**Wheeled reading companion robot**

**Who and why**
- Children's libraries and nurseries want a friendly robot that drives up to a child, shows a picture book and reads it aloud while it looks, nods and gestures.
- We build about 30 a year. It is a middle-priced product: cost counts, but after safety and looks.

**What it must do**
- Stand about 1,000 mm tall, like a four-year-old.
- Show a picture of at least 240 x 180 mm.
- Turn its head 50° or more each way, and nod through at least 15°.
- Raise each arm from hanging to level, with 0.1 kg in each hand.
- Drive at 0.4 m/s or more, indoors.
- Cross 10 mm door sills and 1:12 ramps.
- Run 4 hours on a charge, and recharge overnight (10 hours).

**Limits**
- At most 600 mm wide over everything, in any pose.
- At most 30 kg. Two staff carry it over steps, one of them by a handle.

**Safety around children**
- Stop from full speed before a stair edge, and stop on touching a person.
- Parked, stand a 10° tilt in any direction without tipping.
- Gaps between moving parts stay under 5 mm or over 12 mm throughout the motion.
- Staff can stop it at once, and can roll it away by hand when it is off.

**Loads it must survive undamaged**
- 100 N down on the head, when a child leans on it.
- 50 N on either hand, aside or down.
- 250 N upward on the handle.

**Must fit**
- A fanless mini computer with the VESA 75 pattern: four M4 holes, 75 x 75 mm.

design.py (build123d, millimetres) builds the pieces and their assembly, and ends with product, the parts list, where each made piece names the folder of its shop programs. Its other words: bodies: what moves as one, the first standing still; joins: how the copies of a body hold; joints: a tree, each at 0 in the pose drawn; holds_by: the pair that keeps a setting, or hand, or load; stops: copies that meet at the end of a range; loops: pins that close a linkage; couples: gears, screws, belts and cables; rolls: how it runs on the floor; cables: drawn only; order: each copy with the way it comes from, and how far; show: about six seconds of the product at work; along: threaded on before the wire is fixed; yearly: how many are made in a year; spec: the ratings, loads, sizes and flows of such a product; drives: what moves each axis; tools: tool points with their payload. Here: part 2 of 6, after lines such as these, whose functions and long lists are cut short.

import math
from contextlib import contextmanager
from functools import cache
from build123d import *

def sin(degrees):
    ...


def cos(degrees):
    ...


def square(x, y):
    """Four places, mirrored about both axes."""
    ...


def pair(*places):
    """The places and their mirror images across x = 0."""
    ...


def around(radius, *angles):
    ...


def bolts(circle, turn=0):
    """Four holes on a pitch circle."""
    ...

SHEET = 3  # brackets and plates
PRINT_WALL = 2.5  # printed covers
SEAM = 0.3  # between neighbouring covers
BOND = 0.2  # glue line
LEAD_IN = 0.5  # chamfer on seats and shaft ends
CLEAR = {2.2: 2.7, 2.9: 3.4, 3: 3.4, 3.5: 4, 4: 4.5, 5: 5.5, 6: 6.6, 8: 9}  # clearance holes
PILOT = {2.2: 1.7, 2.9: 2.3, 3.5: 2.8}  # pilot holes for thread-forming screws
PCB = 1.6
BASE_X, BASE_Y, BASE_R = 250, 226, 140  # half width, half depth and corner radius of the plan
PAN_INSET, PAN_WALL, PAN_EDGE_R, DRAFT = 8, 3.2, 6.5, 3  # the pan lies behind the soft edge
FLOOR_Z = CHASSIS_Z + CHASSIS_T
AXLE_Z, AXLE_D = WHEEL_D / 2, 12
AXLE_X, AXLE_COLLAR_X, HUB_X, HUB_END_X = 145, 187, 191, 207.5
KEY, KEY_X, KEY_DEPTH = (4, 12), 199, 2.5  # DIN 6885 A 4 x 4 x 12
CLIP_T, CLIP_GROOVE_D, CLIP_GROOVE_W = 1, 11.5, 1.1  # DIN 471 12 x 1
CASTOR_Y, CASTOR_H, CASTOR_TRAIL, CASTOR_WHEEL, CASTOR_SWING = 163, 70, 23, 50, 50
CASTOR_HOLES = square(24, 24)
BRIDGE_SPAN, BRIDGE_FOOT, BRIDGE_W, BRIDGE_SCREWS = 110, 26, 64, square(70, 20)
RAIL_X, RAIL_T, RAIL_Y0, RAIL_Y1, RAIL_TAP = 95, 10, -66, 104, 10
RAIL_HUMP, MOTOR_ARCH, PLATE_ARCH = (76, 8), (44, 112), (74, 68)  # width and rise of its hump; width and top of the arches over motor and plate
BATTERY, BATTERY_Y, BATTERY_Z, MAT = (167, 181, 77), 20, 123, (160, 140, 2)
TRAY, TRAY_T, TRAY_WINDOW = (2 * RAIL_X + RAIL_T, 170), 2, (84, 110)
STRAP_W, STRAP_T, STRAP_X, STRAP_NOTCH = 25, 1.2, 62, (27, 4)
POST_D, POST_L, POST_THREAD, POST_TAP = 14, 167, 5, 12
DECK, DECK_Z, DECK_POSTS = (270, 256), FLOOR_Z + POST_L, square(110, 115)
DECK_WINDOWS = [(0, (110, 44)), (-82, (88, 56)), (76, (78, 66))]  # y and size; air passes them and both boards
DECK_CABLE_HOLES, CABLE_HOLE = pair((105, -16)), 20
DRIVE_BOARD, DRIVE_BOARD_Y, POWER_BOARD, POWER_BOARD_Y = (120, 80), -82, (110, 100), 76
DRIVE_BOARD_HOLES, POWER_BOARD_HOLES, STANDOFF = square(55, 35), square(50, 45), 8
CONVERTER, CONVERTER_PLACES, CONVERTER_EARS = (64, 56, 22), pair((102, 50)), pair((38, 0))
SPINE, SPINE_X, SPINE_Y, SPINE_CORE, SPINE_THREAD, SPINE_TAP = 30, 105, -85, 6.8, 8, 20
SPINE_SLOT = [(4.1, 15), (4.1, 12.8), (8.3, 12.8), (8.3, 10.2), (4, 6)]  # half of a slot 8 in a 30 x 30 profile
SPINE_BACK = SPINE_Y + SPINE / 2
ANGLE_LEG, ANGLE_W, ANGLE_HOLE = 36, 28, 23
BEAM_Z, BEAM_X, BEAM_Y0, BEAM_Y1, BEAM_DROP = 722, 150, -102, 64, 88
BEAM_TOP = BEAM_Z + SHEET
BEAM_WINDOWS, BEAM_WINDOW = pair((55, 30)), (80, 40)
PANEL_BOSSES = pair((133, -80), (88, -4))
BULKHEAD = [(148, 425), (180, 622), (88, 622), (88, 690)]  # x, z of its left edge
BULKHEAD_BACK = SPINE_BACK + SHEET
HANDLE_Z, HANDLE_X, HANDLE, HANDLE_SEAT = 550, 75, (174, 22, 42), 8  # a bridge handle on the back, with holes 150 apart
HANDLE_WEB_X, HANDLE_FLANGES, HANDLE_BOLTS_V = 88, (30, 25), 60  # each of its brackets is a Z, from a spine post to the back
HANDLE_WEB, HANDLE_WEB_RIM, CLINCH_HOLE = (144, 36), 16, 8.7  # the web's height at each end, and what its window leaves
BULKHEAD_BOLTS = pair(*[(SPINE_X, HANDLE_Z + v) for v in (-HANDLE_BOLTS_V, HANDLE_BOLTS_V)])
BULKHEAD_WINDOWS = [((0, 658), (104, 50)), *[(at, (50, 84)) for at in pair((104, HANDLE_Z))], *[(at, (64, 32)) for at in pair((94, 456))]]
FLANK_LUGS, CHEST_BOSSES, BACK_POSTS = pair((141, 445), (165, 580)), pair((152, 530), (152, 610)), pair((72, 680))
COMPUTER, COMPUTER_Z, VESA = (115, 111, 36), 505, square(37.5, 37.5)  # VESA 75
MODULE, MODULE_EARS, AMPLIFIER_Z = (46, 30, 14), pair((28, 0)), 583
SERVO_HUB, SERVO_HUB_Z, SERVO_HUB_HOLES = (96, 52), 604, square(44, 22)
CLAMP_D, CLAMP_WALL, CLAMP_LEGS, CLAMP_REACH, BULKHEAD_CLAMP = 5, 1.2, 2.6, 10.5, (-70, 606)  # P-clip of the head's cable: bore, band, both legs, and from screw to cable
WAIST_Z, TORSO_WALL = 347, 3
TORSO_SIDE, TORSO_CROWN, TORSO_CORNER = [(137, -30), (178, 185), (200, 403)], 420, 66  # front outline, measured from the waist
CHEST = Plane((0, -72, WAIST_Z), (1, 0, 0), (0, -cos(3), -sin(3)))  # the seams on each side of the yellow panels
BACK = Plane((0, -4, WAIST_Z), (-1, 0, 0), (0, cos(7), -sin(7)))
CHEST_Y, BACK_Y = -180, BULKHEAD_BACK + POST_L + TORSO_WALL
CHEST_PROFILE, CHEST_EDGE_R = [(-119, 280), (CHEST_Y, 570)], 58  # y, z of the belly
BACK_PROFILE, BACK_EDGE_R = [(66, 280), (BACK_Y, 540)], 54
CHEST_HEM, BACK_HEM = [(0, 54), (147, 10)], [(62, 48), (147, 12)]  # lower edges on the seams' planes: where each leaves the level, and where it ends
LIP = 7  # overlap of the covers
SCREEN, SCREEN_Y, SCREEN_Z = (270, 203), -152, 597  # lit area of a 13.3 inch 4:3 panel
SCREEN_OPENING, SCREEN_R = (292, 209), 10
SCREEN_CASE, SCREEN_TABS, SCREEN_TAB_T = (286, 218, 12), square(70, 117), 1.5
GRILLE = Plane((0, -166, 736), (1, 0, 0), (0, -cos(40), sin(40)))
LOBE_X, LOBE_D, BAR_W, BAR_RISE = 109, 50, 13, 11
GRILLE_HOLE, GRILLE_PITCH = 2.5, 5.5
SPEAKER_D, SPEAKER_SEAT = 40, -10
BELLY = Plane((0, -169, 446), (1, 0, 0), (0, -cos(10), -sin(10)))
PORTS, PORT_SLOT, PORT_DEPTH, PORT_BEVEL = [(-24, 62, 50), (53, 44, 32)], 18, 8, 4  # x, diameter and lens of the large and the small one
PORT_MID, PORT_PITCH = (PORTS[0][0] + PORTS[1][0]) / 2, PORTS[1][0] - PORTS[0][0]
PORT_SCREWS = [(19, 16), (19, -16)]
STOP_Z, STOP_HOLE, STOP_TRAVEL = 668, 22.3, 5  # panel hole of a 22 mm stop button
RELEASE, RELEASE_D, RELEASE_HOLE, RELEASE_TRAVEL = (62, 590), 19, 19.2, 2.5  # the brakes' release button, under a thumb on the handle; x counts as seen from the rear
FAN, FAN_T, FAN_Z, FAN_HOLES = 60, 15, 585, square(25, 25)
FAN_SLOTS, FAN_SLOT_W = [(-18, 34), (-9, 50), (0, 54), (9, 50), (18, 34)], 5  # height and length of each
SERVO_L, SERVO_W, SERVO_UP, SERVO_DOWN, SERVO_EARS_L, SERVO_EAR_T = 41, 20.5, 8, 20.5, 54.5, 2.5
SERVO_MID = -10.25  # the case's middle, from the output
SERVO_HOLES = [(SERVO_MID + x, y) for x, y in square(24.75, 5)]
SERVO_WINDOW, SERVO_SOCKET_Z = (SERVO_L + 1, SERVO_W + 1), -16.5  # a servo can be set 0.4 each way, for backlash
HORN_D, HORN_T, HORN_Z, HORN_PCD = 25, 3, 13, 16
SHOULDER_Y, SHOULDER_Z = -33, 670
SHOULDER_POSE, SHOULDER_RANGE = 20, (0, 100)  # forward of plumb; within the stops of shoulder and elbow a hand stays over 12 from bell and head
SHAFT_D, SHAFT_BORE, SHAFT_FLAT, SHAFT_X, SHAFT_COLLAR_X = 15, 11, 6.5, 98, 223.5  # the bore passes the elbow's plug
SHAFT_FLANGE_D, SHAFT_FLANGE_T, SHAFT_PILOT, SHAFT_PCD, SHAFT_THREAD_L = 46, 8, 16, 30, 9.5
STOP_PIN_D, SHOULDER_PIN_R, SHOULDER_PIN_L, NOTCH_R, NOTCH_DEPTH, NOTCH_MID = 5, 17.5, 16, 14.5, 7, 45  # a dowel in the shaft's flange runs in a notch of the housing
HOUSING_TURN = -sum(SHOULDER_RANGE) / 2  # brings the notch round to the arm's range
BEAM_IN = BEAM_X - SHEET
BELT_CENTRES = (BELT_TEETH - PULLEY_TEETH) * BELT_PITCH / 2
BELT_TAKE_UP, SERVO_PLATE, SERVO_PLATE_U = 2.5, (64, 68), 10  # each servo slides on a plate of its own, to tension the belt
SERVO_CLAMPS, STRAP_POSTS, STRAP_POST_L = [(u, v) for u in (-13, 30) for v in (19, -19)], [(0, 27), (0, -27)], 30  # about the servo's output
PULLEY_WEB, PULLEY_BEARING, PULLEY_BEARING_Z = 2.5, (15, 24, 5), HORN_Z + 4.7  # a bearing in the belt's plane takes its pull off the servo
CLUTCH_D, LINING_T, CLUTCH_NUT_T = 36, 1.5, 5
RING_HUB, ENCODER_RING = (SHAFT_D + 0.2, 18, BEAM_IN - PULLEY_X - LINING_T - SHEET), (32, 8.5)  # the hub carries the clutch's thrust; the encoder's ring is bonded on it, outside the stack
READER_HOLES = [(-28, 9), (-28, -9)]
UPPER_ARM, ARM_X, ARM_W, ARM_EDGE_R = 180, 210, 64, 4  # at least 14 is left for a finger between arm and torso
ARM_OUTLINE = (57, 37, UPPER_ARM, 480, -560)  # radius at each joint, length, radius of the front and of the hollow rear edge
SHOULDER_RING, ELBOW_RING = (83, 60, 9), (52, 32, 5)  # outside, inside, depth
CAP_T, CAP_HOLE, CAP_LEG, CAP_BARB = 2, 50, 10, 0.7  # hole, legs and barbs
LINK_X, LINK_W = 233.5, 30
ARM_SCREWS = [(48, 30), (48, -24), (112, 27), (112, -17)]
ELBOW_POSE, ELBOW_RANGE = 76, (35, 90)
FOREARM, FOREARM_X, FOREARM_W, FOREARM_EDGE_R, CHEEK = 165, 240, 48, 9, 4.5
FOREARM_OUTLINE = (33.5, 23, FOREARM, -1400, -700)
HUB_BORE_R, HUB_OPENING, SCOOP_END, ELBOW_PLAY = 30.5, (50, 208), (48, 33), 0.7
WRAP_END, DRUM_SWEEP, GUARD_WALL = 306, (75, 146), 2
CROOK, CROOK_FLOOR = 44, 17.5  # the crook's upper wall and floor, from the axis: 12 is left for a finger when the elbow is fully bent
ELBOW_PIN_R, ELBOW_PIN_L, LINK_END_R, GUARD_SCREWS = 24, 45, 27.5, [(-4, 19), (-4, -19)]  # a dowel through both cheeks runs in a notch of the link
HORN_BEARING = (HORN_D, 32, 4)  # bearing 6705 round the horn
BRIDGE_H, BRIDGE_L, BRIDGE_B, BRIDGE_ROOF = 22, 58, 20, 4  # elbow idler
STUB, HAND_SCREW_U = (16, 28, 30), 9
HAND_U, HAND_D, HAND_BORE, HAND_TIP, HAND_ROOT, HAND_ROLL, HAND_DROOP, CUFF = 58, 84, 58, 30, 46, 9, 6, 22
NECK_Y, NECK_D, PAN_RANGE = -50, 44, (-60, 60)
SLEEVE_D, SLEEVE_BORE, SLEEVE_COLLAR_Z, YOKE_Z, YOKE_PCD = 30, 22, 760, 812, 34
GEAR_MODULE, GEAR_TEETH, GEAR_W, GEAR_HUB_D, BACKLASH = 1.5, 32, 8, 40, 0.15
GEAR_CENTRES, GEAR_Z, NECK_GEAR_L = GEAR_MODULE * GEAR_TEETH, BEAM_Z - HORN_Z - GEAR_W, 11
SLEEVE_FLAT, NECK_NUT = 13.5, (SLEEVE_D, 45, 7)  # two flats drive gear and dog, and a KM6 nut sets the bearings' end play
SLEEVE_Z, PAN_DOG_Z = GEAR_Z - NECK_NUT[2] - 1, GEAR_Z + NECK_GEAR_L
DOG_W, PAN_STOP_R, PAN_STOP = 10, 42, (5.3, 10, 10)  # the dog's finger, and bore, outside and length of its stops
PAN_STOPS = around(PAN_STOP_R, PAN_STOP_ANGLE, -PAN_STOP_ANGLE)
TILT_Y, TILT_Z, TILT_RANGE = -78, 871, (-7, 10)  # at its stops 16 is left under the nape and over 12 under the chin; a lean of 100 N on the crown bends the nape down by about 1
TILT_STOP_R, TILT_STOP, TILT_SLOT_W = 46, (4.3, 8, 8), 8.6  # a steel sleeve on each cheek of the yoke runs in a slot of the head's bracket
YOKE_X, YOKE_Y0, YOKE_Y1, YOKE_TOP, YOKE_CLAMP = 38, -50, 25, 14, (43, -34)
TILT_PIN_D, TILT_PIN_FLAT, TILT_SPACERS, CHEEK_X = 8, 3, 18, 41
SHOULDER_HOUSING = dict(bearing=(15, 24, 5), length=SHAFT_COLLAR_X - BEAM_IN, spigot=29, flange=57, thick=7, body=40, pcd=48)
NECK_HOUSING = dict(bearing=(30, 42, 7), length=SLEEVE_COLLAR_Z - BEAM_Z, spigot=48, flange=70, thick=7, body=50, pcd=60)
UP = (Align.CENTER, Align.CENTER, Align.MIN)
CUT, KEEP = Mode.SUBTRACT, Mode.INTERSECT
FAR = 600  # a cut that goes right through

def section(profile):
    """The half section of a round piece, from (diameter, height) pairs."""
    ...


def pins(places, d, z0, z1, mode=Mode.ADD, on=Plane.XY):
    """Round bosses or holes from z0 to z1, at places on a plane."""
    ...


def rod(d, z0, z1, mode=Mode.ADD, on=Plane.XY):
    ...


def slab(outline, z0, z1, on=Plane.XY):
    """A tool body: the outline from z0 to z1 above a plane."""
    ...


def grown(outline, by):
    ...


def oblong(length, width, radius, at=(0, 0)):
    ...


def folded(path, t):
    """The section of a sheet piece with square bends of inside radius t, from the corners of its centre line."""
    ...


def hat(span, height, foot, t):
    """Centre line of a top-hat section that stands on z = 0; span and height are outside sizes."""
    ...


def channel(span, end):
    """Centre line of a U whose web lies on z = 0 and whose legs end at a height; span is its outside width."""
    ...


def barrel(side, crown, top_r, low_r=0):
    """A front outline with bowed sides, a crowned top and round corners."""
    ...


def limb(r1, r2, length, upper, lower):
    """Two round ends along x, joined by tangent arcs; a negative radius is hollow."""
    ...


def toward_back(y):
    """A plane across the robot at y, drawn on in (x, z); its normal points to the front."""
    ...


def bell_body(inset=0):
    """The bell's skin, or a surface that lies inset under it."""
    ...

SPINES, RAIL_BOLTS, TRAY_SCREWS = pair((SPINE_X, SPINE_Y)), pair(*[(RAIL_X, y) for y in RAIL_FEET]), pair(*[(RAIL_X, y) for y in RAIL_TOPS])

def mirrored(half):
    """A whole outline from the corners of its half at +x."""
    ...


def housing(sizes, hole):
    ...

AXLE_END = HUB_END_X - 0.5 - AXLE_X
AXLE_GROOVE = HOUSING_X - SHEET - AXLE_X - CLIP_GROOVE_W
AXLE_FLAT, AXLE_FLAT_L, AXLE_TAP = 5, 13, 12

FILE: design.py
AXLE_PROFILE = [(AXLE_D - 1, 0), (AXLE_D, LEAD_IN), (AXLE_D, AXLE_COLLAR_X - AXLE_X), (16, AXLE_COLLAR_X - AXLE_X), (16, HUB_X - AXLE_X), (AXLE_D, HUB_X - AXLE_X),
                (AXLE_D, AXLE_END - LEAD_IN), (AXLE_D - 1, AXLE_END)]


def make_axle():
    with BuildPart() as axle:
        revolve(section([(0, 0), *AXLE_PROFILE, (0, AXLE_END)]), Axis.Z)
        revolve(section([(d, AXLE_GROOVE + z) for d, z in ((CLIP_GROOVE_D, 0), (20, 0), (20, CLIP_GROOVE_W), (CLIP_GROOVE_D, CLIP_GROOVE_W))]), Axis.Z, mode=CUT)
        with Locations((0, AXLE_FLAT + 2, 0)):
            Box(AXLE_D, 4, AXLE_FLAT_L, align=UP, mode=CUT)  # for the coupling's set screw
        with BuildSketch(Plane((0, AXLE_D / 2 - KEY_DEPTH, KEY_X - AXLE_X), (0, 0, 1), (0, 1, 0))):
            SlotOverall(KEY[1], KEY[0])
        extrude(amount=KEY[0], mode=CUT)
        rod(4, AXLE_END - AXLE_TAP, AXLE_END, CUT)  # tapped
    return axle.part


BRIDGE_PATH = hat(BRIDGE_SPAN, CASTOR_H - FLOOR_Z + SHEET, BRIDGE_FOOT, SHEET)


def make_castor_bridge():
    with BuildPart() as bridge:
        extrude(folded(BRIDGE_PATH, SHEET), BRIDGE_W / 2, both=True)
        fillet(bridge.edges().filter_by(Axis.Z).filter_by(lambda e: abs(e.center().X) > BRIDGE_SPAN / 2 + 10), 5)
        pins(CASTOR_HOLES, CLEAR[6], 0, CASTOR_H, CUT)
        pins(BRIDGE_SCREWS, CLEAR[5], 0, SHEET, CUT)
    return bridge.part


def make_battery_tray():
    """Ties the two rails together; their humps and the straps lie in its notches."""
    with BuildPart() as tray:
        with BuildSketch():
            RectangleRounded(*TRAY, 5)
            RectangleRounded(*TRAY_WINDOW, 12, mode=CUT)
            with Locations(*square(STRAP_X, TRAY[1] / 2)):
                RectangleRounded(STRAP_NOTCH[0], 2 * STRAP_NOTCH[1], 0.8, mode=CUT)
            add([oblong(2 * RAIL_T + 2, RAIL_HUMP[0] + 2, 1, at) for at in pair((TRAY[0] / 2, -BATTERY_Y))], mode=CUT)
        extrude(amount=TRAY_T)
        pins([(x, y - BATTERY_Y) for x, y in TRAY_SCREWS], CLEAR[5], 0, TRAY_T, CUT)
    return tray.part


POST_PROFILE = [(POST_D - 1, 0), (POST_D, LEAD_IN), (POST_D, POST_L - LEAD_IN), (POST_D - 1, POST_L)]


def make_post():
    with BuildPart() as post:
        revolve(section([(0, 0), *POST_PROFILE, (0, POST_L)]), Axis.Z)
        rod(POST_THREAD, 0, POST_TAP, CUT)
        rod(POST_THREAD, POST_L - POST_TAP, POST_L, CUT)
    return post.part


BOARD_POSTS = [(x, y + DRIVE_BOARD_Y) for x, y in DRIVE_BOARD_HOLES] + [(x, y + POWER_BOARD_Y) for x, y in POWER_BOARD_HOLES]
CONVERTER_SCREWS = [(x, y + u) for x, y in CONVERTER_PLACES for u, _ in CONVERTER_EARS]
ANGLE_BOLTS = pair((SPINE_X, SPINE_BACK + ANGLE_HOLE))


def make_deck():
    with BuildPart() as deck:
        with BuildSketch():
            RectangleRounded(*DECK, 12)
            with Locations(*pair((SPINE_X + SPINE / 2, SPINE_Y))):
                Rectangle(2 * SPINE + 0.6, SPINE + 0.6, mode=CUT)  # for a spine post and the strut beside it
            add([oblong(*size, 12, (0, y)) for y, size in DECK_WINDOWS], mode=CUT)
        extrude(amount=SHEET)
        pins(DECK_POSTS + ANGLE_BOLTS, CLEAR[5], 0, SHEET, CUT)
        pins(DECK_CABLE_HOLES, CABLE_HOLE, 0, SHEET, CUT)
        pins(BOARD_POSTS + CONVERTER_SCREWS, 3, 0, SHEET, CUT)  # tapped
    return deck.part


def bare_board(size, holes, d):
    with BuildPart() as board:
        add(slab(oblong(*size, 3), 0, PCB))
        for places, hole in zip(holes, d):
            pins(places, hole, 0, PCB, CUT)
    return board.part


def make_drive_board():
    return bare_board(DRIVE_BOARD, [DRIVE_BOARD_HOLES], [3.2])


def make_power_board():
    return bare_board(POWER_BOARD, [POWER_BOARD_HOLES], [3.2])


def make_servo_hub():
    return bare_board(SERVO_HUB, [SERVO_HUB_HOLES], [3.2])


# ======== Torso frame

SPINE_L = BEAM_Z - FLOOR_Z
SPINE_QUARTER = [(SPINE / 2, SPINE / 2 - 1), (SPINE / 2 - 1, SPINE / 2), *SPINE_SLOT, *[(-x, y) for x, y in SPINE_SLOT[::-1]]]
SPINE_SECTION = [(round(x * cos(a) - y * sin(a), 3), round(x * sin(a) + y * cos(a), 3)) for a in (0, 90, 180, 270) for x, y in SPINE_QUARTER]


def make_spine():
    with BuildPart() as spine:
        with BuildSketch():
            Polygon(*SPINE_SECTION, align=None)
            Circle(SPINE_CORE / 2, mode=CUT)
        extrude(amount=SPINE_L)
        rod(SPINE_THREAD, 0, SPINE_TAP, CUT)
        rod(SPINE_THREAD, SPINE_L - SPINE_TAP, SPINE_L, CUT)
    return spine.part


ANGLE_PATH = [(SHEET / 2, ANGLE_LEG), (SHEET / 2, SHEET / 2), (ANGLE_LEG, SHEET / 2)]


def make_deck_angle():
    with BuildPart() as angle:
        extrude(folded(ANGLE_PATH, SHEET), ANGLE_W / 2, both=True)
        fillet(angle.edges().filter_by(Axis.X).group_by(Axis.Z)[-1] + angle.edges().filter_by(Axis.Z).group_by(Axis.X)[-1], 4)
        pins([(ANGLE_HOLE, 0)], CLEAR[5], 0, SHEET, CUT)
        pins([(0, ANGLE_HOLE)], CLEAR[5], 0, SHEET, CUT, Plane.YZ)
    return angle.part


HUB_POSTS = [(x, SERVO_HUB_Z + z) for x, z in SERVO_HUB_HOLES]
MODULE_SCREWS = HUB_POSTS + [(x, AMPLIFIER_Z) for x, _ in MODULE_EARS]
VESA_SCREWS = [(x, COMPUTER_Z + z) for x, z in VESA]


def make_bulkhead():
    """Ties the spine posts together, and carries the computer and all covers below the shoulders; its y is the robot's height."""
    with BuildPart() as bulkhead:
        with BuildSketch() as outline:
            Polygon(*BULKHEAD, *[(-x, z) for x, z in BULKHEAD[::-1]], align=None)
            fillet(outline.vertices(), 6)
            for at, size in BULKHEAD_WINDOWS:
                add(oblong(*size, 10, at), mode=CUT)
        extrude(amount=SHEET)
        for places, d in ((BULKHEAD_BOLTS + BACK_POSTS, CLEAR[5]), (FLANK_LUGS + CHEST_BOSSES + VESA_SCREWS + [BULKHEAD_CLAMP], CLEAR[4]), (MODULE_SCREWS, 3)):
            pins(places, d, 0, SHEET, CUT)
    return bulkhead.part


HANDLE_PATH = [(SHEET / 2, HANDLE_FLANGES[0]), (SHEET / 2, SHEET / 2), (POST_L - SHEET / 2, SHEET / 2), (POST_L - SHEET / 2, -HANDLE_FLANGES[1])]
HANDLE_NUT, HANDLE_FEET = (0, HANDLE_X - HANDLE_WEB_X), [(v, SPINE_X - HANDLE_WEB_X) for v in (-HANDLE_BOLTS_V, HANDLE_BOLTS_V)]


def make_handle_bracket():
    """Its web lies on z = 0, with x to the rear; the handle's screw clamps the back on its rear flange."""
    (front, rear), land = [h / 2 for h in HANDLE_WEB], 10
    with BuildSketch() as web:
        Polygon((0, -front), (land, -front), (POST_L - land, -rear), (POST_L, -rear), (POST_L, rear), (POST_L - land, rear), (land, front), (0, front), align=None)
        with BuildSketch(mode=CUT) as window:
            Polygon((0, -front), (POST_L - land, -rear), (POST_L - land, rear), (0, front), align=None)
            offset(amount=-HANDLE_WEB_RIM)
            fillet(window.vertices(), 6)
    with BuildPart() as bracket:
        extrude(folded(HANDLE_PATH, SHEET), front, both=True)
        add(slab(web.sketch, -FAR, FAR), mode=KEEP)
        for end in (0, -1):
            fillet(bracket.edges().filter_by(Axis.X).group_by(Axis.Z)[end], 5)
        pins(HANDLE_FEET, CLEAR[5], 0, SHEET, CUT, Plane.YZ)
        pins([HANDLE_NUT], CLINCH_HOLE, POST_L - SHEET, POST_L, CUT, Plane.YZ)
    return bracket.part


BEAM_SIDE = Plane((0, SHOULDER_Y, SHOULDER_Z - BEAM_Z), (0, 1, 0), (1, 0, 0))  # the shoulder axis; the beam's origin lies on its underside
SHOULDER_SERVO_HOLES = [(-x, y) for x, y in SERVO_HOLES]
SHOULDER_BOLTS = bolts(SHOULDER_HOUSING["pcd"], HOUSING_TURN - NOTCH_MID)
BEAM_PATH = channel(2 * BEAM_X, -BEAM_DROP)
PAN_SERVO_HOLES = [(GEAR_CENTRES + y, -x) for x, y in SERVO_HOLES]
BEAM_TOP_TAPS, PAN_STOP_BOLTS = ([(x, NECK_Y + y) for x, y in places] for places in (PAN_SERVO_HOLES, PAN_STOPS))


def make_shoulder_beam():
    neck = Plane((0, NECK_Y, 0))
    with BuildPart() as beam:
        extrude(Pos(0, BEAM_Y0) * folded(BEAM_PATH, SHEET), BEAM_Y1 - BEAM_Y0, dir=(0, 1, 0))
        fillet(beam.edges().filter_by(Axis.X).group_by(Axis.Z)[0], 10)
        rod(SHOULDER_HOUSING["spigot"] + 0.2, -FAR, FAR, CUT, BEAM_SIDE)
        pins(SHOULDER_BOLTS, CLEAR[4], -FAR, FAR, CUT, BEAM_SIDE)
        pins(READER_HOLES, 3, -FAR, FAR, CUT, BEAM_SIDE)
        with BuildSketch() as take_up:  # an open notch for the servo, and slots for the screws and studs of its plate
            add(oblong(2 * SERVO_EARS_L + 2 * BELT_TAKE_UP, SERVO_WINDOW[1], 3, (BELT_CENTRES - SERVO_MID + SERVO_EARS_L / 2, 0)))
            with Locations(*[(BELT_CENTRES + u, v) for u, v in SERVO_CLAMPS + STRAP_POSTS]):
                SlotCenterToCenter(2 * BELT_TAKE_UP, CLEAR[4])
        add(slab(take_up.sketch, -FAR, FAR, BEAM_SIDE), mode=CUT)
        rod(NECK_HOUSING["spigot"] + 0.2, 0, SHEET, CUT, neck)
        pins(bolts(NECK_HOUSING["pcd"]), CLEAR[4], 0, SHEET, CUT, neck)
        add(slab(oblong(*SERVO_WINDOW[::-1], 1, (GEAR_CENTRES, -SERVO_MID)), 0, SHEET, neck), mode=CUT)
        add([slab(oblong(*BEAM_WINDOW, 10, at), 0, SHEET) for at in BEAM_WINDOWS], mode=CUT)
        for places, d in ((BEAM_TOP_TAPS, 3), (PAN_STOP_BOLTS, CLEAR[5]), (SPINES, CLEAR[SPINE_THREAD]), (PANEL_BOSSES, CLEAR[3.5])):
            pins(places, d, 0, SHEET, CUT)
    return beam.part


# ======== Torso covers

@cache
def torso_outline(inset=0):
    return grown(barrel(TORSO_SIDE, TORSO_CROWN, TORSO_CORNER), -inset)


def shell_body(seam, profile, edge_r, inset):
    """A formed half of the torso: the front outline, drawn from its seam with draft, up to the side profile, with a rolled edge."""
    way, (low, (flat, z)) = math.copysign(1, seam.z_dir.Y), profile
    with BuildSketch() as side:
        with BuildLine():
            TangentArc((flat, z), low, tangent=(0, -1))
            Polyline((flat, z), (flat, 900), (-way * 100, 900), (-way * 100, low[1]), low)
        make_face()
    with BuildPart() as shell:
        extrude(Pos(0, 0, -LIP) * torso_outline(inset - LIP * sin(DRAFT) / cos(DRAFT)), 170, dir=(0, 0, 1), taper=DRAFT)
        add(seam.to_local_coords(slab(grown(side.sketch, -inset), -FAR, FAR, Plane.YZ)), mode=KEEP)
        skin = [face for face in shell.faces() if face.normal_at().Z > 0.7]
        fillet([e for face in skin for e in face.edges() if e.center().Y > 0 and (abs(e.center().X) > 1 or e.center().Y > TORSO_SIDE[-1][1] - TORSO_CORNER)], edge_r - inset)
    return seam * shell.part


@cache
def chest_body(inset=0):
    return shell_body(CHEST, CHEST_PROFILE, CHEST_EDGE_R, inset)


@cache
def back_body(inset=0):
    return shell_body(BACK, BACK_PROFILE, BACK_EDGE_R, inset)


def above_hem(hem, shift=0):
    """All of a seam's plane that lies above a shell's lower edge."""
    (x0, y0), (x1, y1) = [(x, y + shift) for x, y in hem]
    with BuildSketch() as sketch:
        with BuildLine():
            for side in (1, -1):
                TangentArc((side * x0, y0), (side * x1, y1), tangent=(side, 0))
            if x0:
                Line((-x0, y0), (x0, y0))
            Polyline((x1, y1), (BASE_X, y1), (BASE_X, FAR), (-BASE_X, FAR), (-BASE_X, y1), (-x1, y1))
        make_face()
    return sketch.sketch


@cache
def grille_outline(grow=0):
    with BuildSketch() as outline:
        with Locations(*pair((LOBE_X, 0))):
            Circle(LOBE_D / 2 + grow)
        SlotArc(Edge.make_three_point_arc((-LOBE_X, 0), (0, BAR_RISE), (LOBE_X, 0)), BAR_W + 2 * grow)
    return outline.sketch


@cache
def port_outline(grow=0):
    with BuildSketch() as outline:
        for x, d, _ in PORTS:
            with Locations((x, 0)):
                Circle(d / 2 + grow)
        with Locations((PORT_MID, 0)):
            Rectangle(PORT_PITCH, PORT_SLOT + 2 * grow)
    return outline.sketch


SCREEN_ON_CHEST = CHEST.to_local_coords(Vector(0, CHEST_Y, SCREEN_Z))
PORT_ON_CHEST = CHEST.to_local_coords(BELLY.origin)
GRILLE_ON_CHEST = Plane(CHEST.location.inverse() * GRILLE.location)
BACK_PANEL = Plane(BACK.location.inverse() * Plane((0, BACK_Y, 0), (-1, 0, 0), (0, 1, 0)).location)  # its flat, drawn on in (x, z)
BACK_HOLES = [(BACK_POSTS, CLEAR[5]), (pair((HANDLE_X, HANDLE_Z)), CLEAR[6]), ([RELEASE], RELEASE_HOLE), ([(0, STOP_Z)], STOP_HOLE), ([(x, FAN_Z + z) for x, z in FAN_HOLES], CLEAR[4])]


def screen_opening(grow=0):
    return oblong(SCREEN_OPENING[0] + 2 * grow, SCREEN_OPENING[1] + 2 * grow, SCREEN_R + grow, (0, SCREEN_ON_CHEST.Y))


def fan_slots():
    with BuildSketch() as slots:
        for z, length in FAN_SLOTS:
            with Locations((0, FAN_Z + z)):
                SlotOverall(length, FAN_SLOT_W)
    return slots.sketch


def make_chest():
    """Drawn on the plane of its seam."""
    with BuildPart() as chest:
        add(CHEST.to_local_coords(chest_body()))
        add(CHEST.to_local_coords(chest_body(TORSO_WALL)), mode=CUT)
        add(slab(above_hem(CHEST_HEM), 0, FAR), mode=KEEP)
        add(slab(screen_opening(), 40, FAR), mode=CUT)
        add(slab(Pos(0, PORT_ON_CHEST.Y) * port_outline(), 40, FAR), mode=CUT)
        add(slab(grille_outline(), -20, 20, GRILLE_ON_CHEST), mode=CUT)
    return chest.part


def make_back():
    """Drawn on the plane of its seam; holes for its screws, the handle, both buttons and the fan."""
    with BuildPart() as back:
        add(BACK.to_local_coords(back_body()))
        add(BACK.to_local_coords(back_body(TORSO_WALL)), mode=CUT)
        add(slab(above_hem(BACK_HEM), 0, FAR), mode=KEEP)
        for places, d in BACK_HOLES:
            pins(places, d, -10, 5, CUT, BACK_PANEL)
        add(slab(fan_slots(), -10, 5, BACK_PANEL), mode=CUT)
    return back.part


def make_waist_band():
    """Fills the gap between the chest's lower edge and the bell; its lip is bonded inside the chest."""
    with BuildPart() as band:
        add(chest_body())
        add(slab(above_hem(CHEST_HEM, -SEAM), -20, FAR, CHEST), mode=CUT)
        with BuildPart() as lip:
            add(chest_body(TORSO_WALL + BOND))
            add(slab(above_hem(CHEST_HEM, 10), -20, FAR, CHEST), mode=CUT)
            split(bisect_by=CHEST.offset(LIP + 1), keep=Keep.TOP)
        add(chest_body(TORSO_WALL + BOND + 2), mode=CUT)
        with BuildPart(mode=CUT):  # room for the lips of the flank panels
            add(chest_body(TORSO_WALL + 2 * BOND))
            split(bisect_by=CHEST.offset(LIP + 0.5), keep=Keep.BOTTOM)
        split(bisect_by=CHEST, keep=Keep.TOP)
        add(bell_body(-0.8), mode=CUT)
    return band.part


def make_screen_surround():
    """The recess of the screen, bonded inside the chest; it carries the screen, and its bosses hold the chest on the bulkhead."""
    seat, depth = toward_back(SCREEN_Y), SCREEN_Y - CHEST_Y

    def funnel(grow):
        with BuildPart() as tool:
            loft([seat * oblong(SCREEN[0] + 2 * grow, SCREEN[1] + 2 * grow, 3 + grow, (0, SCREEN_Z)),
                  seat.offset(depth - TORSO_WALL) * oblong(SCREEN_OPENING[0] + 2 * grow, SCREEN_OPENING[1] + 2 * grow, SCREEN_R + grow, (0, SCREEN_Z))])
        return tool.part

    tabs = [(x, SCREEN_Z + z) for x, z in SCREEN_TABS]
    with BuildPart() as surround:
        add(funnel(5))
        add(slab(oblong(2 * CHEST_BOSSES[0][0] + 12, SCREEN_CASE[1], 10, (0, SCREEN_Z)), 0, SHEET, seat))
        pins(tabs, 9, 0, 12, on=seat)
        with Locations(*[(x, SCREEN_Y - 6, SCREEN_Z + z - math.copysign(6, z)) for x, z in SCREEN_TABS]):
            Box(9, 12, 12)
        add(funnel(0), mode=CUT)
        add(chest_body(TORSO_WALL + BOND), mode=KEEP)
        pins(CHEST_BOSSES, 12, SCREEN_Y - SPINE_BACK, 1, on=seat)
        pins(tabs, PILOT[2.9], 0, 10, CUT, seat)
        pins(CHEST_BOSSES, 5, 0, 12, CUT, toward_back(SPINE_BACK))  # for M4 inserts
    return surround.part


def make_grille():
    mesh = [(x + (i + j / 2) * GRILLE_PITCH, j * GRILLE_PITCH * sin(60)) for x, _ in pair((LOBE_X, 0)) for i in range(-3, 4) for j in range(-3, 4) if abs(i + j) <= 3]
    bar = [(k * GRILLE_PITCH, BAR_RISE * (1 - (k * GRILLE_PITCH / LOBE_X) ** 2)) for k in range(-14, 15)]
    with BuildPart() as grille:
        add(slab(grille_outline(-BOND), -20, 20, GRILLE) & chest_body())
        add(slab(grille_outline(3), -20, 20, GRILLE) & chest_body(TORSO_WALL + BOND))
        add(chest_body(TORSO_WALL + BOND + 1.5), mode=CUT)
        with BuildPart() as cups:  # seats of the speakers
            pins(pair((LOBE_X, 0)), SPEAKER_D + 5, SPEAKER_SEAT - 3, 5, on=GRILLE)
            pins(pair((LOBE_X, 0)), SPEAKER_D - 3, SPEAKER_SEAT - 3, 5, CUT, GRILLE)
            add(chest_body(TORSO_WALL + 1), mode=KEEP)
        pins(pair((LOBE_X, 0)), SPEAKER_D + 2 * BOND, SPEAKER_SEAT - 4, SPEAKER_SEAT, CUT, GRILLE)
        pins(mesh + bar, GRILLE_HOLE, SPEAKER_SEAT, 10, CUT, GRILLE)  # the mesh is a field of holes
    return grille.part


PORT_BACK = -PORT_DEPTH - 7


def make_belly_bezel():
    with BuildPart() as bezel:
        add(slab(port_outline(4), -PORT_DEPTH - 2, 10, BELLY))
        pins(PORT_SCREWS, 8, PORT_BACK, 10, on=BELLY)
        add(chest_body(TORSO_WALL + BOND), mode=KEEP)
        add(slab(port_outline(), -TORSO_WALL, 10, BELLY), mode=CUT)
        for x, d, _ in PORTS:  # a bevel runs round both ports and along the slot
            with Locations(BELLY.location * Pos(x, 0, -PORT_DEPTH)):
                Cone(d / 2 - PORT_BEVEL, d / 2, PORT_DEPTH - TORSO_WALL, align=UP, mode=CUT)
        with BuildSketch(Plane(BELLY.location * Plane.YZ.offset(PORT_MID).location)):
            Polygon(*mirrored([(PORT_SLOT / 2 - PORT_BEVEL, -PORT_DEPTH), (PORT_SLOT / 2, -TORSO_WALL)]), align=None)
        extrude(amount=PORT_PITCH / 2, both=True, mode=CUT)
        for x, _, lens in PORTS:
            pins([(x, 0)], lens + 0.6, PORT_BACK, 0, CUT, BELLY)
        pins(PORT_SCREWS, PILOT[2.9], PORT_BACK, PORT_BACK + 9, CUT, BELLY)
    return bezel.part

@cache
def side_body(inset=0, lip=-SEAM):
    """The strip of the torso between the two seams; lip carries it on under chest and back."""
    with BuildPart() as strip:
        loft([CHEST.offset(lip) * torso_outline(inset), Plane(BACK.offset(lip).origin, (1, 0, 0), -BACK.z_dir) * torso_outline(inset)], ruled=True)
    return strip.part


@cache
def side_strip():
    """The left half of the yellow strip, with its lips."""
    with BuildPart() as strip:
        add(side_body())
        add(side_body(TORSO_WALL + 1, LIP))
        add(side_body(TORSO_WALL + 2.6, LIP + 1), mode=CUT)
        loft([CHEST.offset(-LIP) * torso_outline(PRINT_WALL), Plane(BACK.offset(-LIP).origin, (1, 0, 0), -BACK.z_dir) * torso_outline(PRINT_WALL)], ruled=True, mode=CUT)
        split(bisect_by=Plane.YZ.offset(SEAM / 2), keep=Keep.TOP)
        pins([(SHOULDER_Y, SHOULDER_Z)], SHOULDER_HOUSING["body"] + 2, 0, FAR, CUT, Plane.YZ)
    return strip.part


def handed(part):
    """The piece for the other side."""
    with BuildPart() as other:
        add(part.mirror(Plane.YZ))
    return other.part


@cache
def make_left_shoulder_panel():
    bosses = PANEL_BOSSES[:2]
    with BuildPart() as panel:
        add(side_strip())
        split(bisect_by=Plane.XY.offset(SHOULDER_Z + SEAM / 2), keep=Keep.TOP)
        with BuildPart() as posts:
            pins(bosses, 10, BEAM_TOP, YOKE_Z)
            add(side_body(1), mode=KEEP)
        pins(bosses, PILOT[3.5], BEAM_TOP, BEAM_TOP + 14, CUT)
        pins([(0, NECK_Y)], NECK_D + 3, BEAM_TOP, YOKE_Z, CUT)
    return panel.part


def make_right_shoulder_panel():
    return handed(make_left_shoulder_panel())


@cache
def make_left_flank_panel():
    lugs, seat = FLANK_LUGS[:2], toward_back(BULKHEAD_BACK)
    with BuildPart() as panel:
        add(side_strip())
        split(bisect_by=Plane.XY.offset(SHOULDER_Z - SEAM / 2), keep=Keep.BOTTOM)
        with BuildPart() as ears:
            add([slab(oblong(40, 14, 6, (x + 13, z)), -12, 0, seat) for x, z in lugs])
            add(side_body(1), mode=KEEP)
        pins(lugs, PILOT[3.5], -12, 0, CUT, seat)
        add(bell_body(-0.8), mode=CUT)
    return panel.part


def make_right_flank_panel():
    return handed(make_left_flank_panel())


# ======== Shoulder drives

NOTCH_ENDS = [NOTCH_MID + side * (SHOULDER_RANGE[1] - SHOULDER_RANGE[0]) / 2 for side in (-1, 1)]


def notch_path(outside):
    """What the centre of a cutter of the dowel's size goes round, out to a radius."""
    inside, (first, last) = NOTCH_R + STOP_PIN_D / 2, NOTCH_ENDS
    with BuildSketch() as path:
        with BuildLine():
            arcs = [ThreePointArc(*around(radius, first, NOTCH_MID, last)) for radius in (inside, outside)]
            for end in (0, 1):
                Line(arcs[0] @ end, arcs[1] @ end)
        make_face()
    return path.sketch


def make_shoulder_housing():
    """The ends of the notch in its nose are the arm's stops."""
    length = SHOULDER_HOUSING["length"]
    with BuildPart() as part:
        add(housing(SHOULDER_HOUSING, 4))
        add(slab(grown(notch_path(SHOULDER_HOUSING["body"] / 2), STOP_PIN_D / 2), length - NOTCH_DEPTH, length), mode=CUT)
    return part.part


def make_servo_plate():
    """About the servo's output, with x to the rear."""
    with BuildPart() as plate:
        with BuildSketch():
            add(oblong(*SERVO_PLATE, 6, (SERVO_PLATE_U, 0)))
            add(oblong(*SERVO_WINDOW, 1, (-SERVO_MID, 0)), mode=CUT)
        extrude(amount=SHEET)
        pins(SHOULDER_SERVO_HOLES, 3, 0, SHEET, CUT)  # tapped, as are the next
        pins(SERVO_CLAMPS + STRAP_POSTS, 4, 0, SHEET, CUT)
    return plate.part


def make_pulley_strap():
    """Its screws are tightened last, when the bearing has found the servo's axis."""
    with BuildPart() as strap:
        add(slab(oblong(22, 2 * STRAP_POSTS[0][1] + 12, 6), 0, SHEET))
        pins([(0, 0), *STRAP_POSTS], CLEAR[4], 0, SHEET, CUT)
    return strap.part


PULLEY_STUB_L = STRAP_POST_L - PULLEY_BEARING_Z
PULLEY_STUB_PROFILE = [(PULLEY_BEARING[0] - 1, 0), (PULLEY_BEARING[0], LEAD_IN), (PULLEY_BEARING[0], PULLEY_BEARING[2]), (17.5, PULLEY_BEARING[2]), (17.5, PULLEY_STUB_L)]


def make_pulley_stub():
    with BuildPart() as stub:
        revolve(section([(0, 0), *PULLEY_STUB_PROFILE, (0, PULLEY_STUB_L)]), Axis.Z)
        rod(4, 0, PULLEY_STUB_L, CUT)  # tapped
    return stub.part


SHAFT_L = LINK_X + SHEET - 0.5 - SHAFT_X
SHAFT_FACE, SHAFT_COLLAR, SHAFT_FLAT_L = LINK_X - SHAFT_X, SHAFT_COLLAR_X - SHAFT_X, BEAM_IN - RING_HUB[2] + 1 - SHAFT_X
SHAFT_PROFILE = [(SHAFT_D - 1.4, 0), (SHAFT_D, 0.7), (SHAFT_D, SHAFT_COLLAR), (18, SHAFT_COLLAR), (18, SHAFT_FACE - SHAFT_FLANGE_T), (SHAFT_FLANGE_D, SHAFT_FACE - SHAFT_FLANGE_T),
                 (SHAFT_FLANGE_D, SHAFT_FACE), (SHAFT_PILOT, SHAFT_FACE), (SHAFT_PILOT, SHAFT_L - LEAD_IN), (SHAFT_PILOT - 1, SHAFT_L)]
ARM_BOLTS = bolts(SHAFT_PCD)
SHOULDER_PIN_SEAT = STOP_PIN_D - 0.02  # the size of a dowel reamer, for a press fit


def make_shoulder_shaft():
    """Hollow for the elbow's cable; M15 x 1 at its inner end, and a flat that drives the clutch plates."""
    with BuildPart() as shaft:
        revolve(section([(SHAFT_BORE, 0), *SHAFT_PROFILE, (SHAFT_BORE, SHAFT_L)]), Axis.Z)
        with Locations((SHAFT_FLAT + 2, 0, 0)):
            Box(4, SHAFT_D, SHAFT_FLAT_L, align=UP, mode=CUT)
        pins(ARM_BOLTS, 4, SHAFT_FACE - SHAFT_FLANGE_T, SHAFT_FACE, CUT)  # tapped
        pins([(SHOULDER_PIN_R, 0)], SHOULDER_PIN_SEAT, SHAFT_FACE - SHAFT_FLANGE_T, SHAFT_FACE, CUT)
    return shaft.part


SPACER = (SHAFT_D + 0.2, 18, SHOULDER_HOUSING["length"] - 2 * SHOULDER_HOUSING["bearing"][2])  # bore, outside, length


def make_bearing_spacer():
    return ring(*SPACER)


def make_ring_hub():
    return ring(*RING_HUB)


def d_hole(d, flat, both=False):
    """The hole for a shaft with a flat toward +x, and perhaps one opposite."""
    with BuildSketch() as hole:
        Circle(d / 2 + 0.1)
        split(bisect_by=Plane.YZ.offset(flat + 0.1), keep=Keep.BOTTOM)
        if both:
            split(bisect_by=Plane.YZ.offset(-flat - 0.1), keep=Keep.TOP)
    return hole.sketch


def make_clutch_plate():
    """Turns with the shaft. An arm that is forced slips as far as its stop."""
    with BuildPart() as plate:
        with BuildSketch():
            Circle(CLUTCH_D / 2)
            add(d_hole(SHAFT_D, SHAFT_FLAT), mode=CUT)
        extrude(amount=SHEET)
    return plate.part


# ======== Arms: x runs down the arm, y to the front, z outward on the right arm and inward on the left

HUB_R = FOREARM_OUTLINE[0]
CAP_SEAT = ARM_W - SHOULDER_RING[2] - CAP_T
ARM_POCKETS = [(0, *SHOULDER_RING, CAP_T), (UPPER_ARM, *ELBOW_RING, 0)]


@cache
def arm_outline(inset=0):
    return grown(limb(*ARM_OUTLINE), -inset)


def elbow_gap():
    """What the forearm sweeps, and the crook in front of it, in the plane of the upper arm."""
    corners = [(0, 0), *around(80, WRAP_END), (80, 80), (-CROOK, 80), (-CROOK, CROOK_FLOOR), (-HUB_R - 0.5, CROOK_FLOOR), (-HUB_R - 0.5, 0)]
    with BuildSketch() as gap:
        with Locations((UPPER_ARM, 0)):
            Polygon(*corners, align=None)
            Circle(HUB_R + 1)
    return gap.sketch


@cache
def make_right_arm_shell():
    """z = 0 is the face toward the torso."""
    link_face, fork = LINK_X + SHEET - ARM_X, FOREARM_X + FOREARM_W / 2 + ELBOW_PLAY - ARM_X
    with BuildPart() as shell:
        add(slab(arm_outline(), 0, ARM_W))
        fillet(shell.faces().sort_by(Axis.Z)[-1].edges(), ARM_EDGE_R)
        fillet(shell.faces().sort_by(Axis.Z)[0].edges(), 1.5)
        add(slab(arm_outline(PRINT_WALL), 0, ARM_W - PRINT_WALL), mode=CUT)
        rod(SHOULDER_RING[0] + 5, CAP_SEAT - PRINT_WALL, ARM_W - 1)
        rod(CAP_HOLE + 2 * PRINT_WALL, CAP_SEAT - CAP_LEG, CAP_SEAT)  # the cap's barbs catch behind this collar
        pins([(UPPER_ARM, 0)], 2 * ARM_OUTLINE[1] - 4, fork, ARM_W - 2)
        with BuildSketch(Plane.XY.offset(SHEET + SEAM)):  # rear wall and floor of the crook
            add(arm_outline(1.5))
            with Locations((UPPER_ARM, CROOK_FLOOR - GUARD_WALL)):
                Rectangle(CROOK + PRINT_WALL, CROOK, align=(Align.MAX, Align.MIN), mode=KEEP)
        extrude(amount=ARM_W - 2 - SHEET - SEAM)
        pins(ARM_SCREWS, 9, link_face, ARM_W - 1)
        pins(ARM_SCREWS, PILOT[3.5], link_face, link_face + 13, CUT)
        for u, outside, _, depth, cap in ARM_POCKETS:
            pins([(u, 0)], outside + 2 * BOND, ARM_W - depth - cap, ARM_W, CUT)
        rod(CAP_HOLE, 0, ARM_W, CUT)  # lets a driver at the shaft's screws
        pins([(UPPER_ARM, 0)], 11, fork, fork + 2.6, CUT)  # clears the idler's screw
        add(slab(elbow_gap(), 0, fork), mode=CUT)
    return shell.part


def flipped(part):
    """The piece for the other arm."""
    with BuildPart() as other:
        add(part.mirror(Plane.XY))
    return other.part


def make_left_arm_shell():
    return flipped(make_right_arm_shell())


COVER_SEAT = LINK_X - ARM_X - PRINT_WALL


@cache
def make_right_arm_cover():
    """Closes the arm toward the torso; its screws clamp cover, link and shell together."""
    with BuildPart() as cover:
        add(slab(arm_outline(PRINT_WALL + SEAM), 0, SHEET))
        add(slab(arm_outline() & grown(elbow_gap(), -SEAM), 0, FOREARM_X - FOREARM_W / 2 - ELBOW_PLAY - ARM_X))
        pins(ARM_SCREWS, 12, 1, LINK_X - ARM_X)
        pins(ARM_SCREWS, 8, 0, COVER_SEAT, CUT)
        pins(ARM_SCREWS, CLEAR[3.5], 0, ARM_W, CUT)
        rod(SHAFT_FLANGE_D + 2, 0, SHEET, CUT)
    return cover.part


def make_left_arm_cover():
    return flipped(make_right_arm_cover())


def bezel(outside, inside, depth, foot):
    """A green ring whose face sinks toward the joint's axis."""
    with BuildPart() as part:
        revolve(section([(inside, 0), (outside, 0), (outside, depth + foot), (outside - 2, depth + foot), (inside, max(foot, 1))]), Axis.Z)
    return part.part


def make_shoulder_ring():
    return bezel(*SHOULDER_RING, CAP_T)


def make_elbow_ring():
    return bezel(*ELBOW_RING, 0)


def make_shoulder_cap():
    """Snaps into the shell on three legs; their barbs are ramped, so that a suction cup pulls it off with about 20 N."""
    leg, barb, tip = CAP_HOLE - 0.3, CAP_HOLE + 2 * CAP_BARB, -CAP_LEG - 3
    with BuildPart() as cap:
        revolve(section([(leg - 2.4, 0), (leg - 2.4, tip), (leg - 0.4, tip), (barb, -CAP_LEG - 1), (barb, -CAP_LEG - CAP_BARB), (leg, 0.15 - CAP_LEG), (leg, 0)]), Axis.Z)
        with BuildSketch(Plane.XY.offset(tip)):
            with PolarLocations(CAP_HOLE / 2, 3, 60):
                Rectangle(10, 8)
        extrude(amount=-tip, mode=KEEP)
        rod(SHOULDER_RING[1] - 2 * SEAM, 0, CAP_T)
    return cap.part


ELBOW_SERVO_HOLES = [(UPPER_ARM + x, y) for x, y in SERVO_HOLES]


ELBOW_PIN_ANGLE, ELBOW_SWING = -sum(ELBOW_RANGE) / 2, (ELBOW_RANGE[1] - ELBOW_RANGE[0]) / 2
GUARD_BOLTS = [(UPPER_ARM + x, y) for x, y in GUARD_SCREWS]


def make_arm_link():
    """The upper arm's bone, from the shoulder shaft to the elbow servo; the ends of its notch are the forearm's stops."""
    front, rear, low_front, low_rear = [(x, y + math.copysign(7, y)) for x, y in ARM_SCREWS]
    neck, root = UPPER_ARM - CROOK - 6, SHAFT_FLANGE_D / 2
    with BuildSketch() as notch:
        with Locations((UPPER_ARM, 0)):
            Polygon(*around(ELBOW_PIN_R - 0.5, ELBOW_SWING, 0, -ELBOW_SWING), *around(2 * ELBOW_PIN_R, -ELBOW_SWING, ELBOW_SWING), align=None)
        offset(amount=STOP_PIN_D / 2)
    with BuildPart() as link:
        with BuildSketch() as outline:
            Polygon((-root, -root), rear, (low_rear[0] + 8, low_rear[1]), (neck, -LINK_W / 2), (UPPER_ARM, -LINK_W / 2), (UPPER_ARM, LINK_W / 2), (neck, LINK_W / 2),
                    (low_front[0] + 8, low_front[1]), front, (-root, root), align=None)
            fillet(outline.vertices(), 5)
            with Locations((UPPER_ARM, 0)):
                Circle(LINK_END_R)
            add(notch.sketch, mode=CUT)
            add(oblong(*SERVO_WINDOW, 1, (UPPER_ARM + SERVO_MID, 0)), mode=CUT)
            add(oblong(72, 28, 10, (76, 4)), mode=CUT)
        extrude(amount=SHEET)
        rod(SHAFT_PILOT + 0.2, 0, SHEET, CUT)
        for places, d in ((ARM_BOLTS, CLEAR[4]), (ARM_SCREWS, CLEAR[3.5]), (ELBOW_SERVO_HOLES, CLEAR[3]), (GUARD_BOLTS, CLEAR[2.9])):
            pins(places, d, 0, SHEET, CUT)
    return link.part


BRIDGE_GAP, BRIDGE_TAP = SERVO_L + 1, 7
BRIDGE_NOTCH_W, BRIDGE_NOTCH_Z = 10, -SERVO_SOCKET_Z - SHEET - 3.5  # an open notch in one leg, for the servo's plug


def make_elbow_bridge():
    """Straddles the elbow servo and carries the idler bearing opposite its horn; z = 0 stands on the link."""
    with BuildPart() as bridge:
        add(slab(oblong(BRIDGE_L, BRIDGE_B, 3, (SERVO_MID, 0)), 0, BRIDGE_H))
        with Locations((SERVO_MID, 0)):
            Box(BRIDGE_GAP, FAR, BRIDGE_H - BRIDGE_ROOF, align=UP, mode=CUT)
        pins(SERVO_HOLES, 3, 0, BRIDGE_TAP, CUT)  # tapped
        rod(4, 0, BRIDGE_H, CUT)  # tapped
        with BuildSketch(Plane.XY.offset(BRIDGE_NOTCH_Z)):
            with Locations((SERVO_MID - BRIDGE_GAP, 0)):
                SlotCenterToCenter(BRIDGE_GAP, BRIDGE_NOTCH_W)
        extrude(amount=BRIDGE_H, mode=CUT)
    return bridge.part


GUARD_FOOT, GUARD_TOP, GUARD_SEAT = FOREARM_X - LINK_X, FOREARM_W / 2 - CHEEK - 0.5, HORN_BEARING[1] + 0.1
GUARD_PLATE = GUARD_FOOT + SERVO_UP + SEAM


@cache
def make_left_elbow_guard():
    """About the elbow axis, in the forearm's middle plane. Its drum closes the crook under the hub's lip, and its plate holds the horn's bearing."""
    drum = HUB_BORE_R - ELBOW_PLAY
    with BuildSketch() as sector:
        Polygon((0, 0), *around(2 * drum, *DRUM_SWEEP), align=None)
        Circle(drum, mode=KEEP)
    with BuildPart() as guard:
        add(slab(sector.sketch, -GUARD_TOP, GUARD_TOP))
        with Locations((-HUB_R - 0.2, CROOK_FLOOR, 0)):
            Box(10, GUARD_WALL, 2 * GUARD_TOP, align=(Align.MIN, Align.MAX, Align.CENTER))  # meets the crook's floor
        rod(2 * (drum - GUARD_WALL), -GUARD_TOP, GUARD_PLATE, CUT)
        rod(GUARD_SEAT + 9, GUARD_PLATE, GUARD_TOP)
        pins(GUARD_SCREWS, 8, GUARD_FOOT, GUARD_TOP)
        pins(GUARD_SCREWS, PILOT[2.9], GUARD_FOOT, GUARD_PLATE - 0.5, CUT)
        rod(GUARD_SEAT, GUARD_PLATE, GUARD_TOP, CUT)  # milled to size
    return guard.part


def make_right_elbow_guard():
    return flipped(make_left_elbow_guard())


IDLER, IDLER_SEAT, IDLER_SHIM = (4, 13, 5), 13.1, 1  # bearing 624, bonded into a reamed seat
HORN_SINK, ELBOW_PIN_SEAT = 2, STOP_PIN_D + 2 * BOND


@cache
def make_left_forearm():
    """About the elbow axis, with the wrist along x; the servo's horn drives the cheek at +z, the idler sits in the other."""
    half, room = FOREARM_W / 2, FOREARM_W / 2 - CHEEK
    with BuildSketch() as opening:  # the link passes here over the whole range; the lip is a wedge that lifts a finger off the drum
        Polygon((0, 0), *around(HUB_BORE_R, HUB_OPENING[0]), SCOOP_END, *around(3 * HUB_R, 70, 140, HUB_OPENING[1]), align=None)
    with BuildPart() as forearm:
        add(slab(limb(*FOREARM_OUTLINE), -half, half))
        fillet(forearm.edges().filter_by(Plane.XY), FOREARM_EDGE_R)
        split(bisect_by=Plane.YZ.offset(FOREARM), keep=Keep.BOTTOM)
        with BuildPart(mode=CUT) as hollow:
            add(slab(grown(limb(*FOREARM_OUTLINE), -PRINT_WALL), PRINT_WALL - half, half - PRINT_WALL))
            fillet(hollow.edges().filter_by(Plane.XY), FOREARM_EDGE_R - PRINT_WALL)
            with Locations(((FOREARM + 20) / 2, 0)):
                Box(FOREARM - 20 - 2 * PRINT_WALL, FAR, FAR, mode=KEEP)
            add(slab(grown(opening.sketch, PRINT_WALL), -half, half), mode=CUT)
        rod(2 * HUB_BORE_R, -room, room, CUT)
        add(slab(opening.sketch, -room, room), mode=CUT)
        pins(around(ELBOW_PIN_R, ELBOW_PIN_ANGLE), ELBOW_PIN_SEAT, -half, half, CUT)
        add(slab(oblong(*STUB[1:], 4), FOREARM - 1, FOREARM + STUB[0], Plane.YZ))
        pins([(6, 0)], 9, FOREARM - 10, FOREARM + STUB[0], CUT, Plane.YZ)  # lets the powder out
        pins([(FOREARM + HAND_SCREW_U, 0)], PILOT[2.9], STUB[1] / 2 - 12, STUB[1], CUT, Plane.XZ)
        pins(bolts(HORN_PCD), CLEAR[3], 0, half, CUT)
        pins(bolts(HORN_PCD), 6.4, half - HORN_SINK, half, CUT)
        rod(IDLER_SEAT, -half, 0, CUT)
    return forearm.part


def make_right_forearm():
    return flipped(make_left_forearm())


HAND_SEAT = STUB[1] / 2 + 3


@cache
def make_right_hand():
    """The cuff starts at x = 0; y is up. The ring is rolled outward and thins toward its tip."""
    loop = Pos(*around(HAND_U, -HAND_DROOP / 2)[0]) * Rot(0, 0, -HAND_DROOP) * Rot(HAND_ROLL - 90, 0, 0)

    def ring_body(inset):
        with BuildPart() as body:
            rod(HAND_D - 2 * inset, -HAND_ROOT, HAND_ROOT)
            rod(HAND_BORE + 2 * inset, -HAND_ROOT, HAND_ROOT, CUT)
            with BuildSketch(Plane.XZ):
                Polygon(*[(u, s * (h / 2 - inset)) for u, h, s in ((-HAND_D / 2 - 1, HAND_ROOT - 2, -1), (HAND_D / 2 + 1, HAND_TIP, -1), (HAND_D / 2 + 1, HAND_TIP, 1), (-HAND_D / 2 - 1, HAND_ROOT - 2, 1))], align=None)
            extrude(amount=HAND_D, both=True, mode=KEEP)
            fillet(body.edges().filter_by(GeomType.LINE, reverse=True), 3.5 - inset)
        return loop * body.part

    with BuildPart() as hand:
        add(slab(oblong(HAND_ROOT, FOREARM_W, FOREARM_EDGE_R), 0, CUFF, Plane.YZ))
        fillet(hand.faces().sort_by(Axis.X)[-1].edges(), 3)
        add(ring_body(0))
        add(ring_body(PRINT_WALL), mode=CUT)
        add(slab(oblong(STUB[1] + 0.5, STUB[2] + 0.5, 4), 0, CUFF - 1, Plane.YZ), mode=CUT)  # socket
        pins([(HAND_SCREW_U, 0)], CLEAR[2.9], 0, HAND_ROOT, CUT, Plane.XZ)
        pins([(HAND_SCREW_U, 0)], 6.5, HAND_SEAT, HAND_ROOT, CUT, Plane.XZ)
    return hand.part


def make_left_hand():
    return flipped(make_right_hand())


# ======== Neck

def make_neck_housing():
    return housing(NECK_HOUSING, 4)


NECK_SPACER = (SLEEVE_D + 0.2, 33.5, NECK_HOUSING["length"] - 2 * NECK_HOUSING["bearing"][2])  # bore, outside, length


def make_neck_spacer():
    return ring(*NECK_SPACER)


SLEEVE_COLLAR, SLEEVE_FACE, SLEEVE_PILOT, SLEEVE_TAP = SLEEVE_COLLAR_Z - SLEEVE_Z, YOKE_Z - SLEEVE_Z, 26, 9
SLEEVE_L, SLEEVE_FLAT_L, SLEEVE_THREAD_L = SLEEVE_FACE + SHEET - 0.5, PAN_DOG_Z + SHEET + 1 - SLEEVE_Z, 10
SLEEVE_PROFILE = [(SLEEVE_D - 2, 0), (SLEEVE_D, 1), (SLEEVE_D, SLEEVE_COLLAR), (33, SLEEVE_COLLAR), (33, SLEEVE_COLLAR + 1.5), (NECK_D, SLEEVE_COLLAR + 1.5),
                  (NECK_D, SLEEVE_FACE), (SLEEVE_PILOT, SLEEVE_FACE), (SLEEVE_PILOT, SLEEVE_L - LEAD_IN), (SLEEVE_PILOT - 1, SLEEVE_L)]


def make_neck_sleeve():
    """The short dark neck; its clear bore passes the head's cables with their plugs. M30 x 1.5 at its lower end."""
    with BuildPart() as sleeve:
        revolve(section([(SLEEVE_BORE, 0), *SLEEVE_PROFILE, (SLEEVE_BORE, SLEEVE_L)]), Axis.Z)
        pins(bolts(YOKE_PCD), 3, SLEEVE_FACE - SLEEVE_TAP, SLEEVE_FACE, CUT)  # tapped
        with Locations(*pair((SLEEVE_FLAT + 2, 0))):
            Box(4, SLEEVE_D, SLEEVE_FLAT_L, align=UP, mode=CUT)
    return sleeve.part


DOG_SPACER_L = BEAM_Z - PAN_DOG_Z - SHEET
DOG_SPACER_PROFILE = [(GEAR_HUB_D, 0), (GEAR_HUB_D, DOG_SPACER_L - 1.5), (NECK_SPACER[1], DOG_SPACER_L - 1.5), (NECK_SPACER[1], DOG_SPACER_L)]


def make_dog_spacer():
    """Backs the dog over its whole hub, and bears on the bearing's inner ring alone."""
    with BuildPart() as spacer:
        revolve(section([(NECK_SPACER[0], 0), *DOG_SPACER_PROFILE, (NECK_SPACER[0], DOG_SPACER_L)]), Axis.Z)
    return spacer.part


def make_pan_dog():
    """Turns with the sleeve; its finger meets the stops."""
    with BuildPart() as dog:
        with BuildSketch():
            Circle(GEAR_HUB_D / 2)
            add(oblong(PAN_STOP_R + 5, DOG_W, 2, (-(PAN_STOP_R + 5) / 2, 0)))
            add(d_hole(SLEEVE_D, SLEEVE_FLAT, both=True), mode=CUT)
        extrude(amount=SHEET)
    return dog.part


GEAR_TIP_D = GEAR_MODULE * (GEAR_TEETH + 2)


@cache
def gear_outline():
    """Involute teeth of 20 degrees, one of them on +x."""
    pitch = GEAR_MODULE * GEAR_TEETH / 2
    base, root = pitch * cos(20), pitch - 1.25 * GEAR_MODULE

    def half_tooth(r):
        unroll = lambda radius: math.degrees(math.sqrt(max(radius / base, 1) ** 2 - 1) - math.acos(min(base / radius, 1)))
        return 90 / GEAR_TEETH - math.degrees(BACKLASH / 2 / pitch) + unroll(pitch) - unroll(r)

    radii = [root, pitch - 0.3 * GEAR_MODULE, GEAR_TIP_D / 2]
    with BuildSketch() as outline:
        with BuildLine():
            for k in range(GEAR_TEETH):
                at = 360 * k / GEAR_TEETH
                rising, falling = ([around(r, at + side * half_tooth(r))[0] for r in radii] for side in (-1, 1))
                ThreePointArc(*rising)
                ThreePointArc(rising[2], around(radii[2], at)[0], falling[2])
                ThreePointArc(*falling)
                Line(falling[0], around(root, at + 360 / GEAR_TEETH - half_tooth(root))[0])
        make_face()
    return outline.sketch


PINION_BORE, PINION_WINDOW = 8, 6
PINION_WINDOWS = [tuple(Vector(at).rotate(Axis.Z, -180 / GEAR_TEETH))[:2] for at in SERVO_HOLES if at[0] > 0]
NECK_GEAR_HUB = [(GEAR_HUB_D, GEAR_W), (GEAR_HUB_D, NECK_GEAR_L)]


def gear_bore():
    with BuildSketch() as bore:
        add(d_hole(SLEEVE_D, SLEEVE_FLAT - 0.05, both=True))
        fillet(bore.vertices().filter_by(lambda v: abs(v.Y) > 1), 2.5)
    return bore.sketch


def make_neck_gear():
    """Sits on the sleeve's two flats."""
    with BuildPart() as gear:
        add(slab(gear_outline(), 0, GEAR_W))
        rod(GEAR_HUB_D, GEAR_W, NECK_GEAR_L)
        add(slab(gear_bore(), 0, NECK_GEAR_L), mode=CUT)
    return gear.part


def make_pan_pinion():
    """Screwed to the servo's horn; a key reaches the servo's screws through it, to set the backlash."""
    with BuildPart() as gear:
        add(slab(gear_outline(), 0, GEAR_W))
        rod(PINION_BORE, 0, GEAR_W, CUT)
        pins(bolts(HORN_PCD), CLEAR[3], 0, GEAR_W, CUT)
        pins(PINION_WINDOWS, PINION_WINDOW, 0, GEAR_W, CUT)
    return gear.part


YOKE_PATH = channel(2 * YOKE_X, TILT_Z - YOKE_Z + YOKE_TOP)
YOKE_AXIS = Plane((0, TILT_Y - NECK_Y, TILT_Z - YOKE_Z), (0, 1, 0), (1, 0, 0))
TILT_BEARING = (TILT_PIN_D, 16, 5)
TILT_SERVO_HOLES = SHOULDER_SERVO_HOLES
TILT_STOP_AT = around(TILT_STOP_R, sum(TILT_RANGE) / 2)[0]
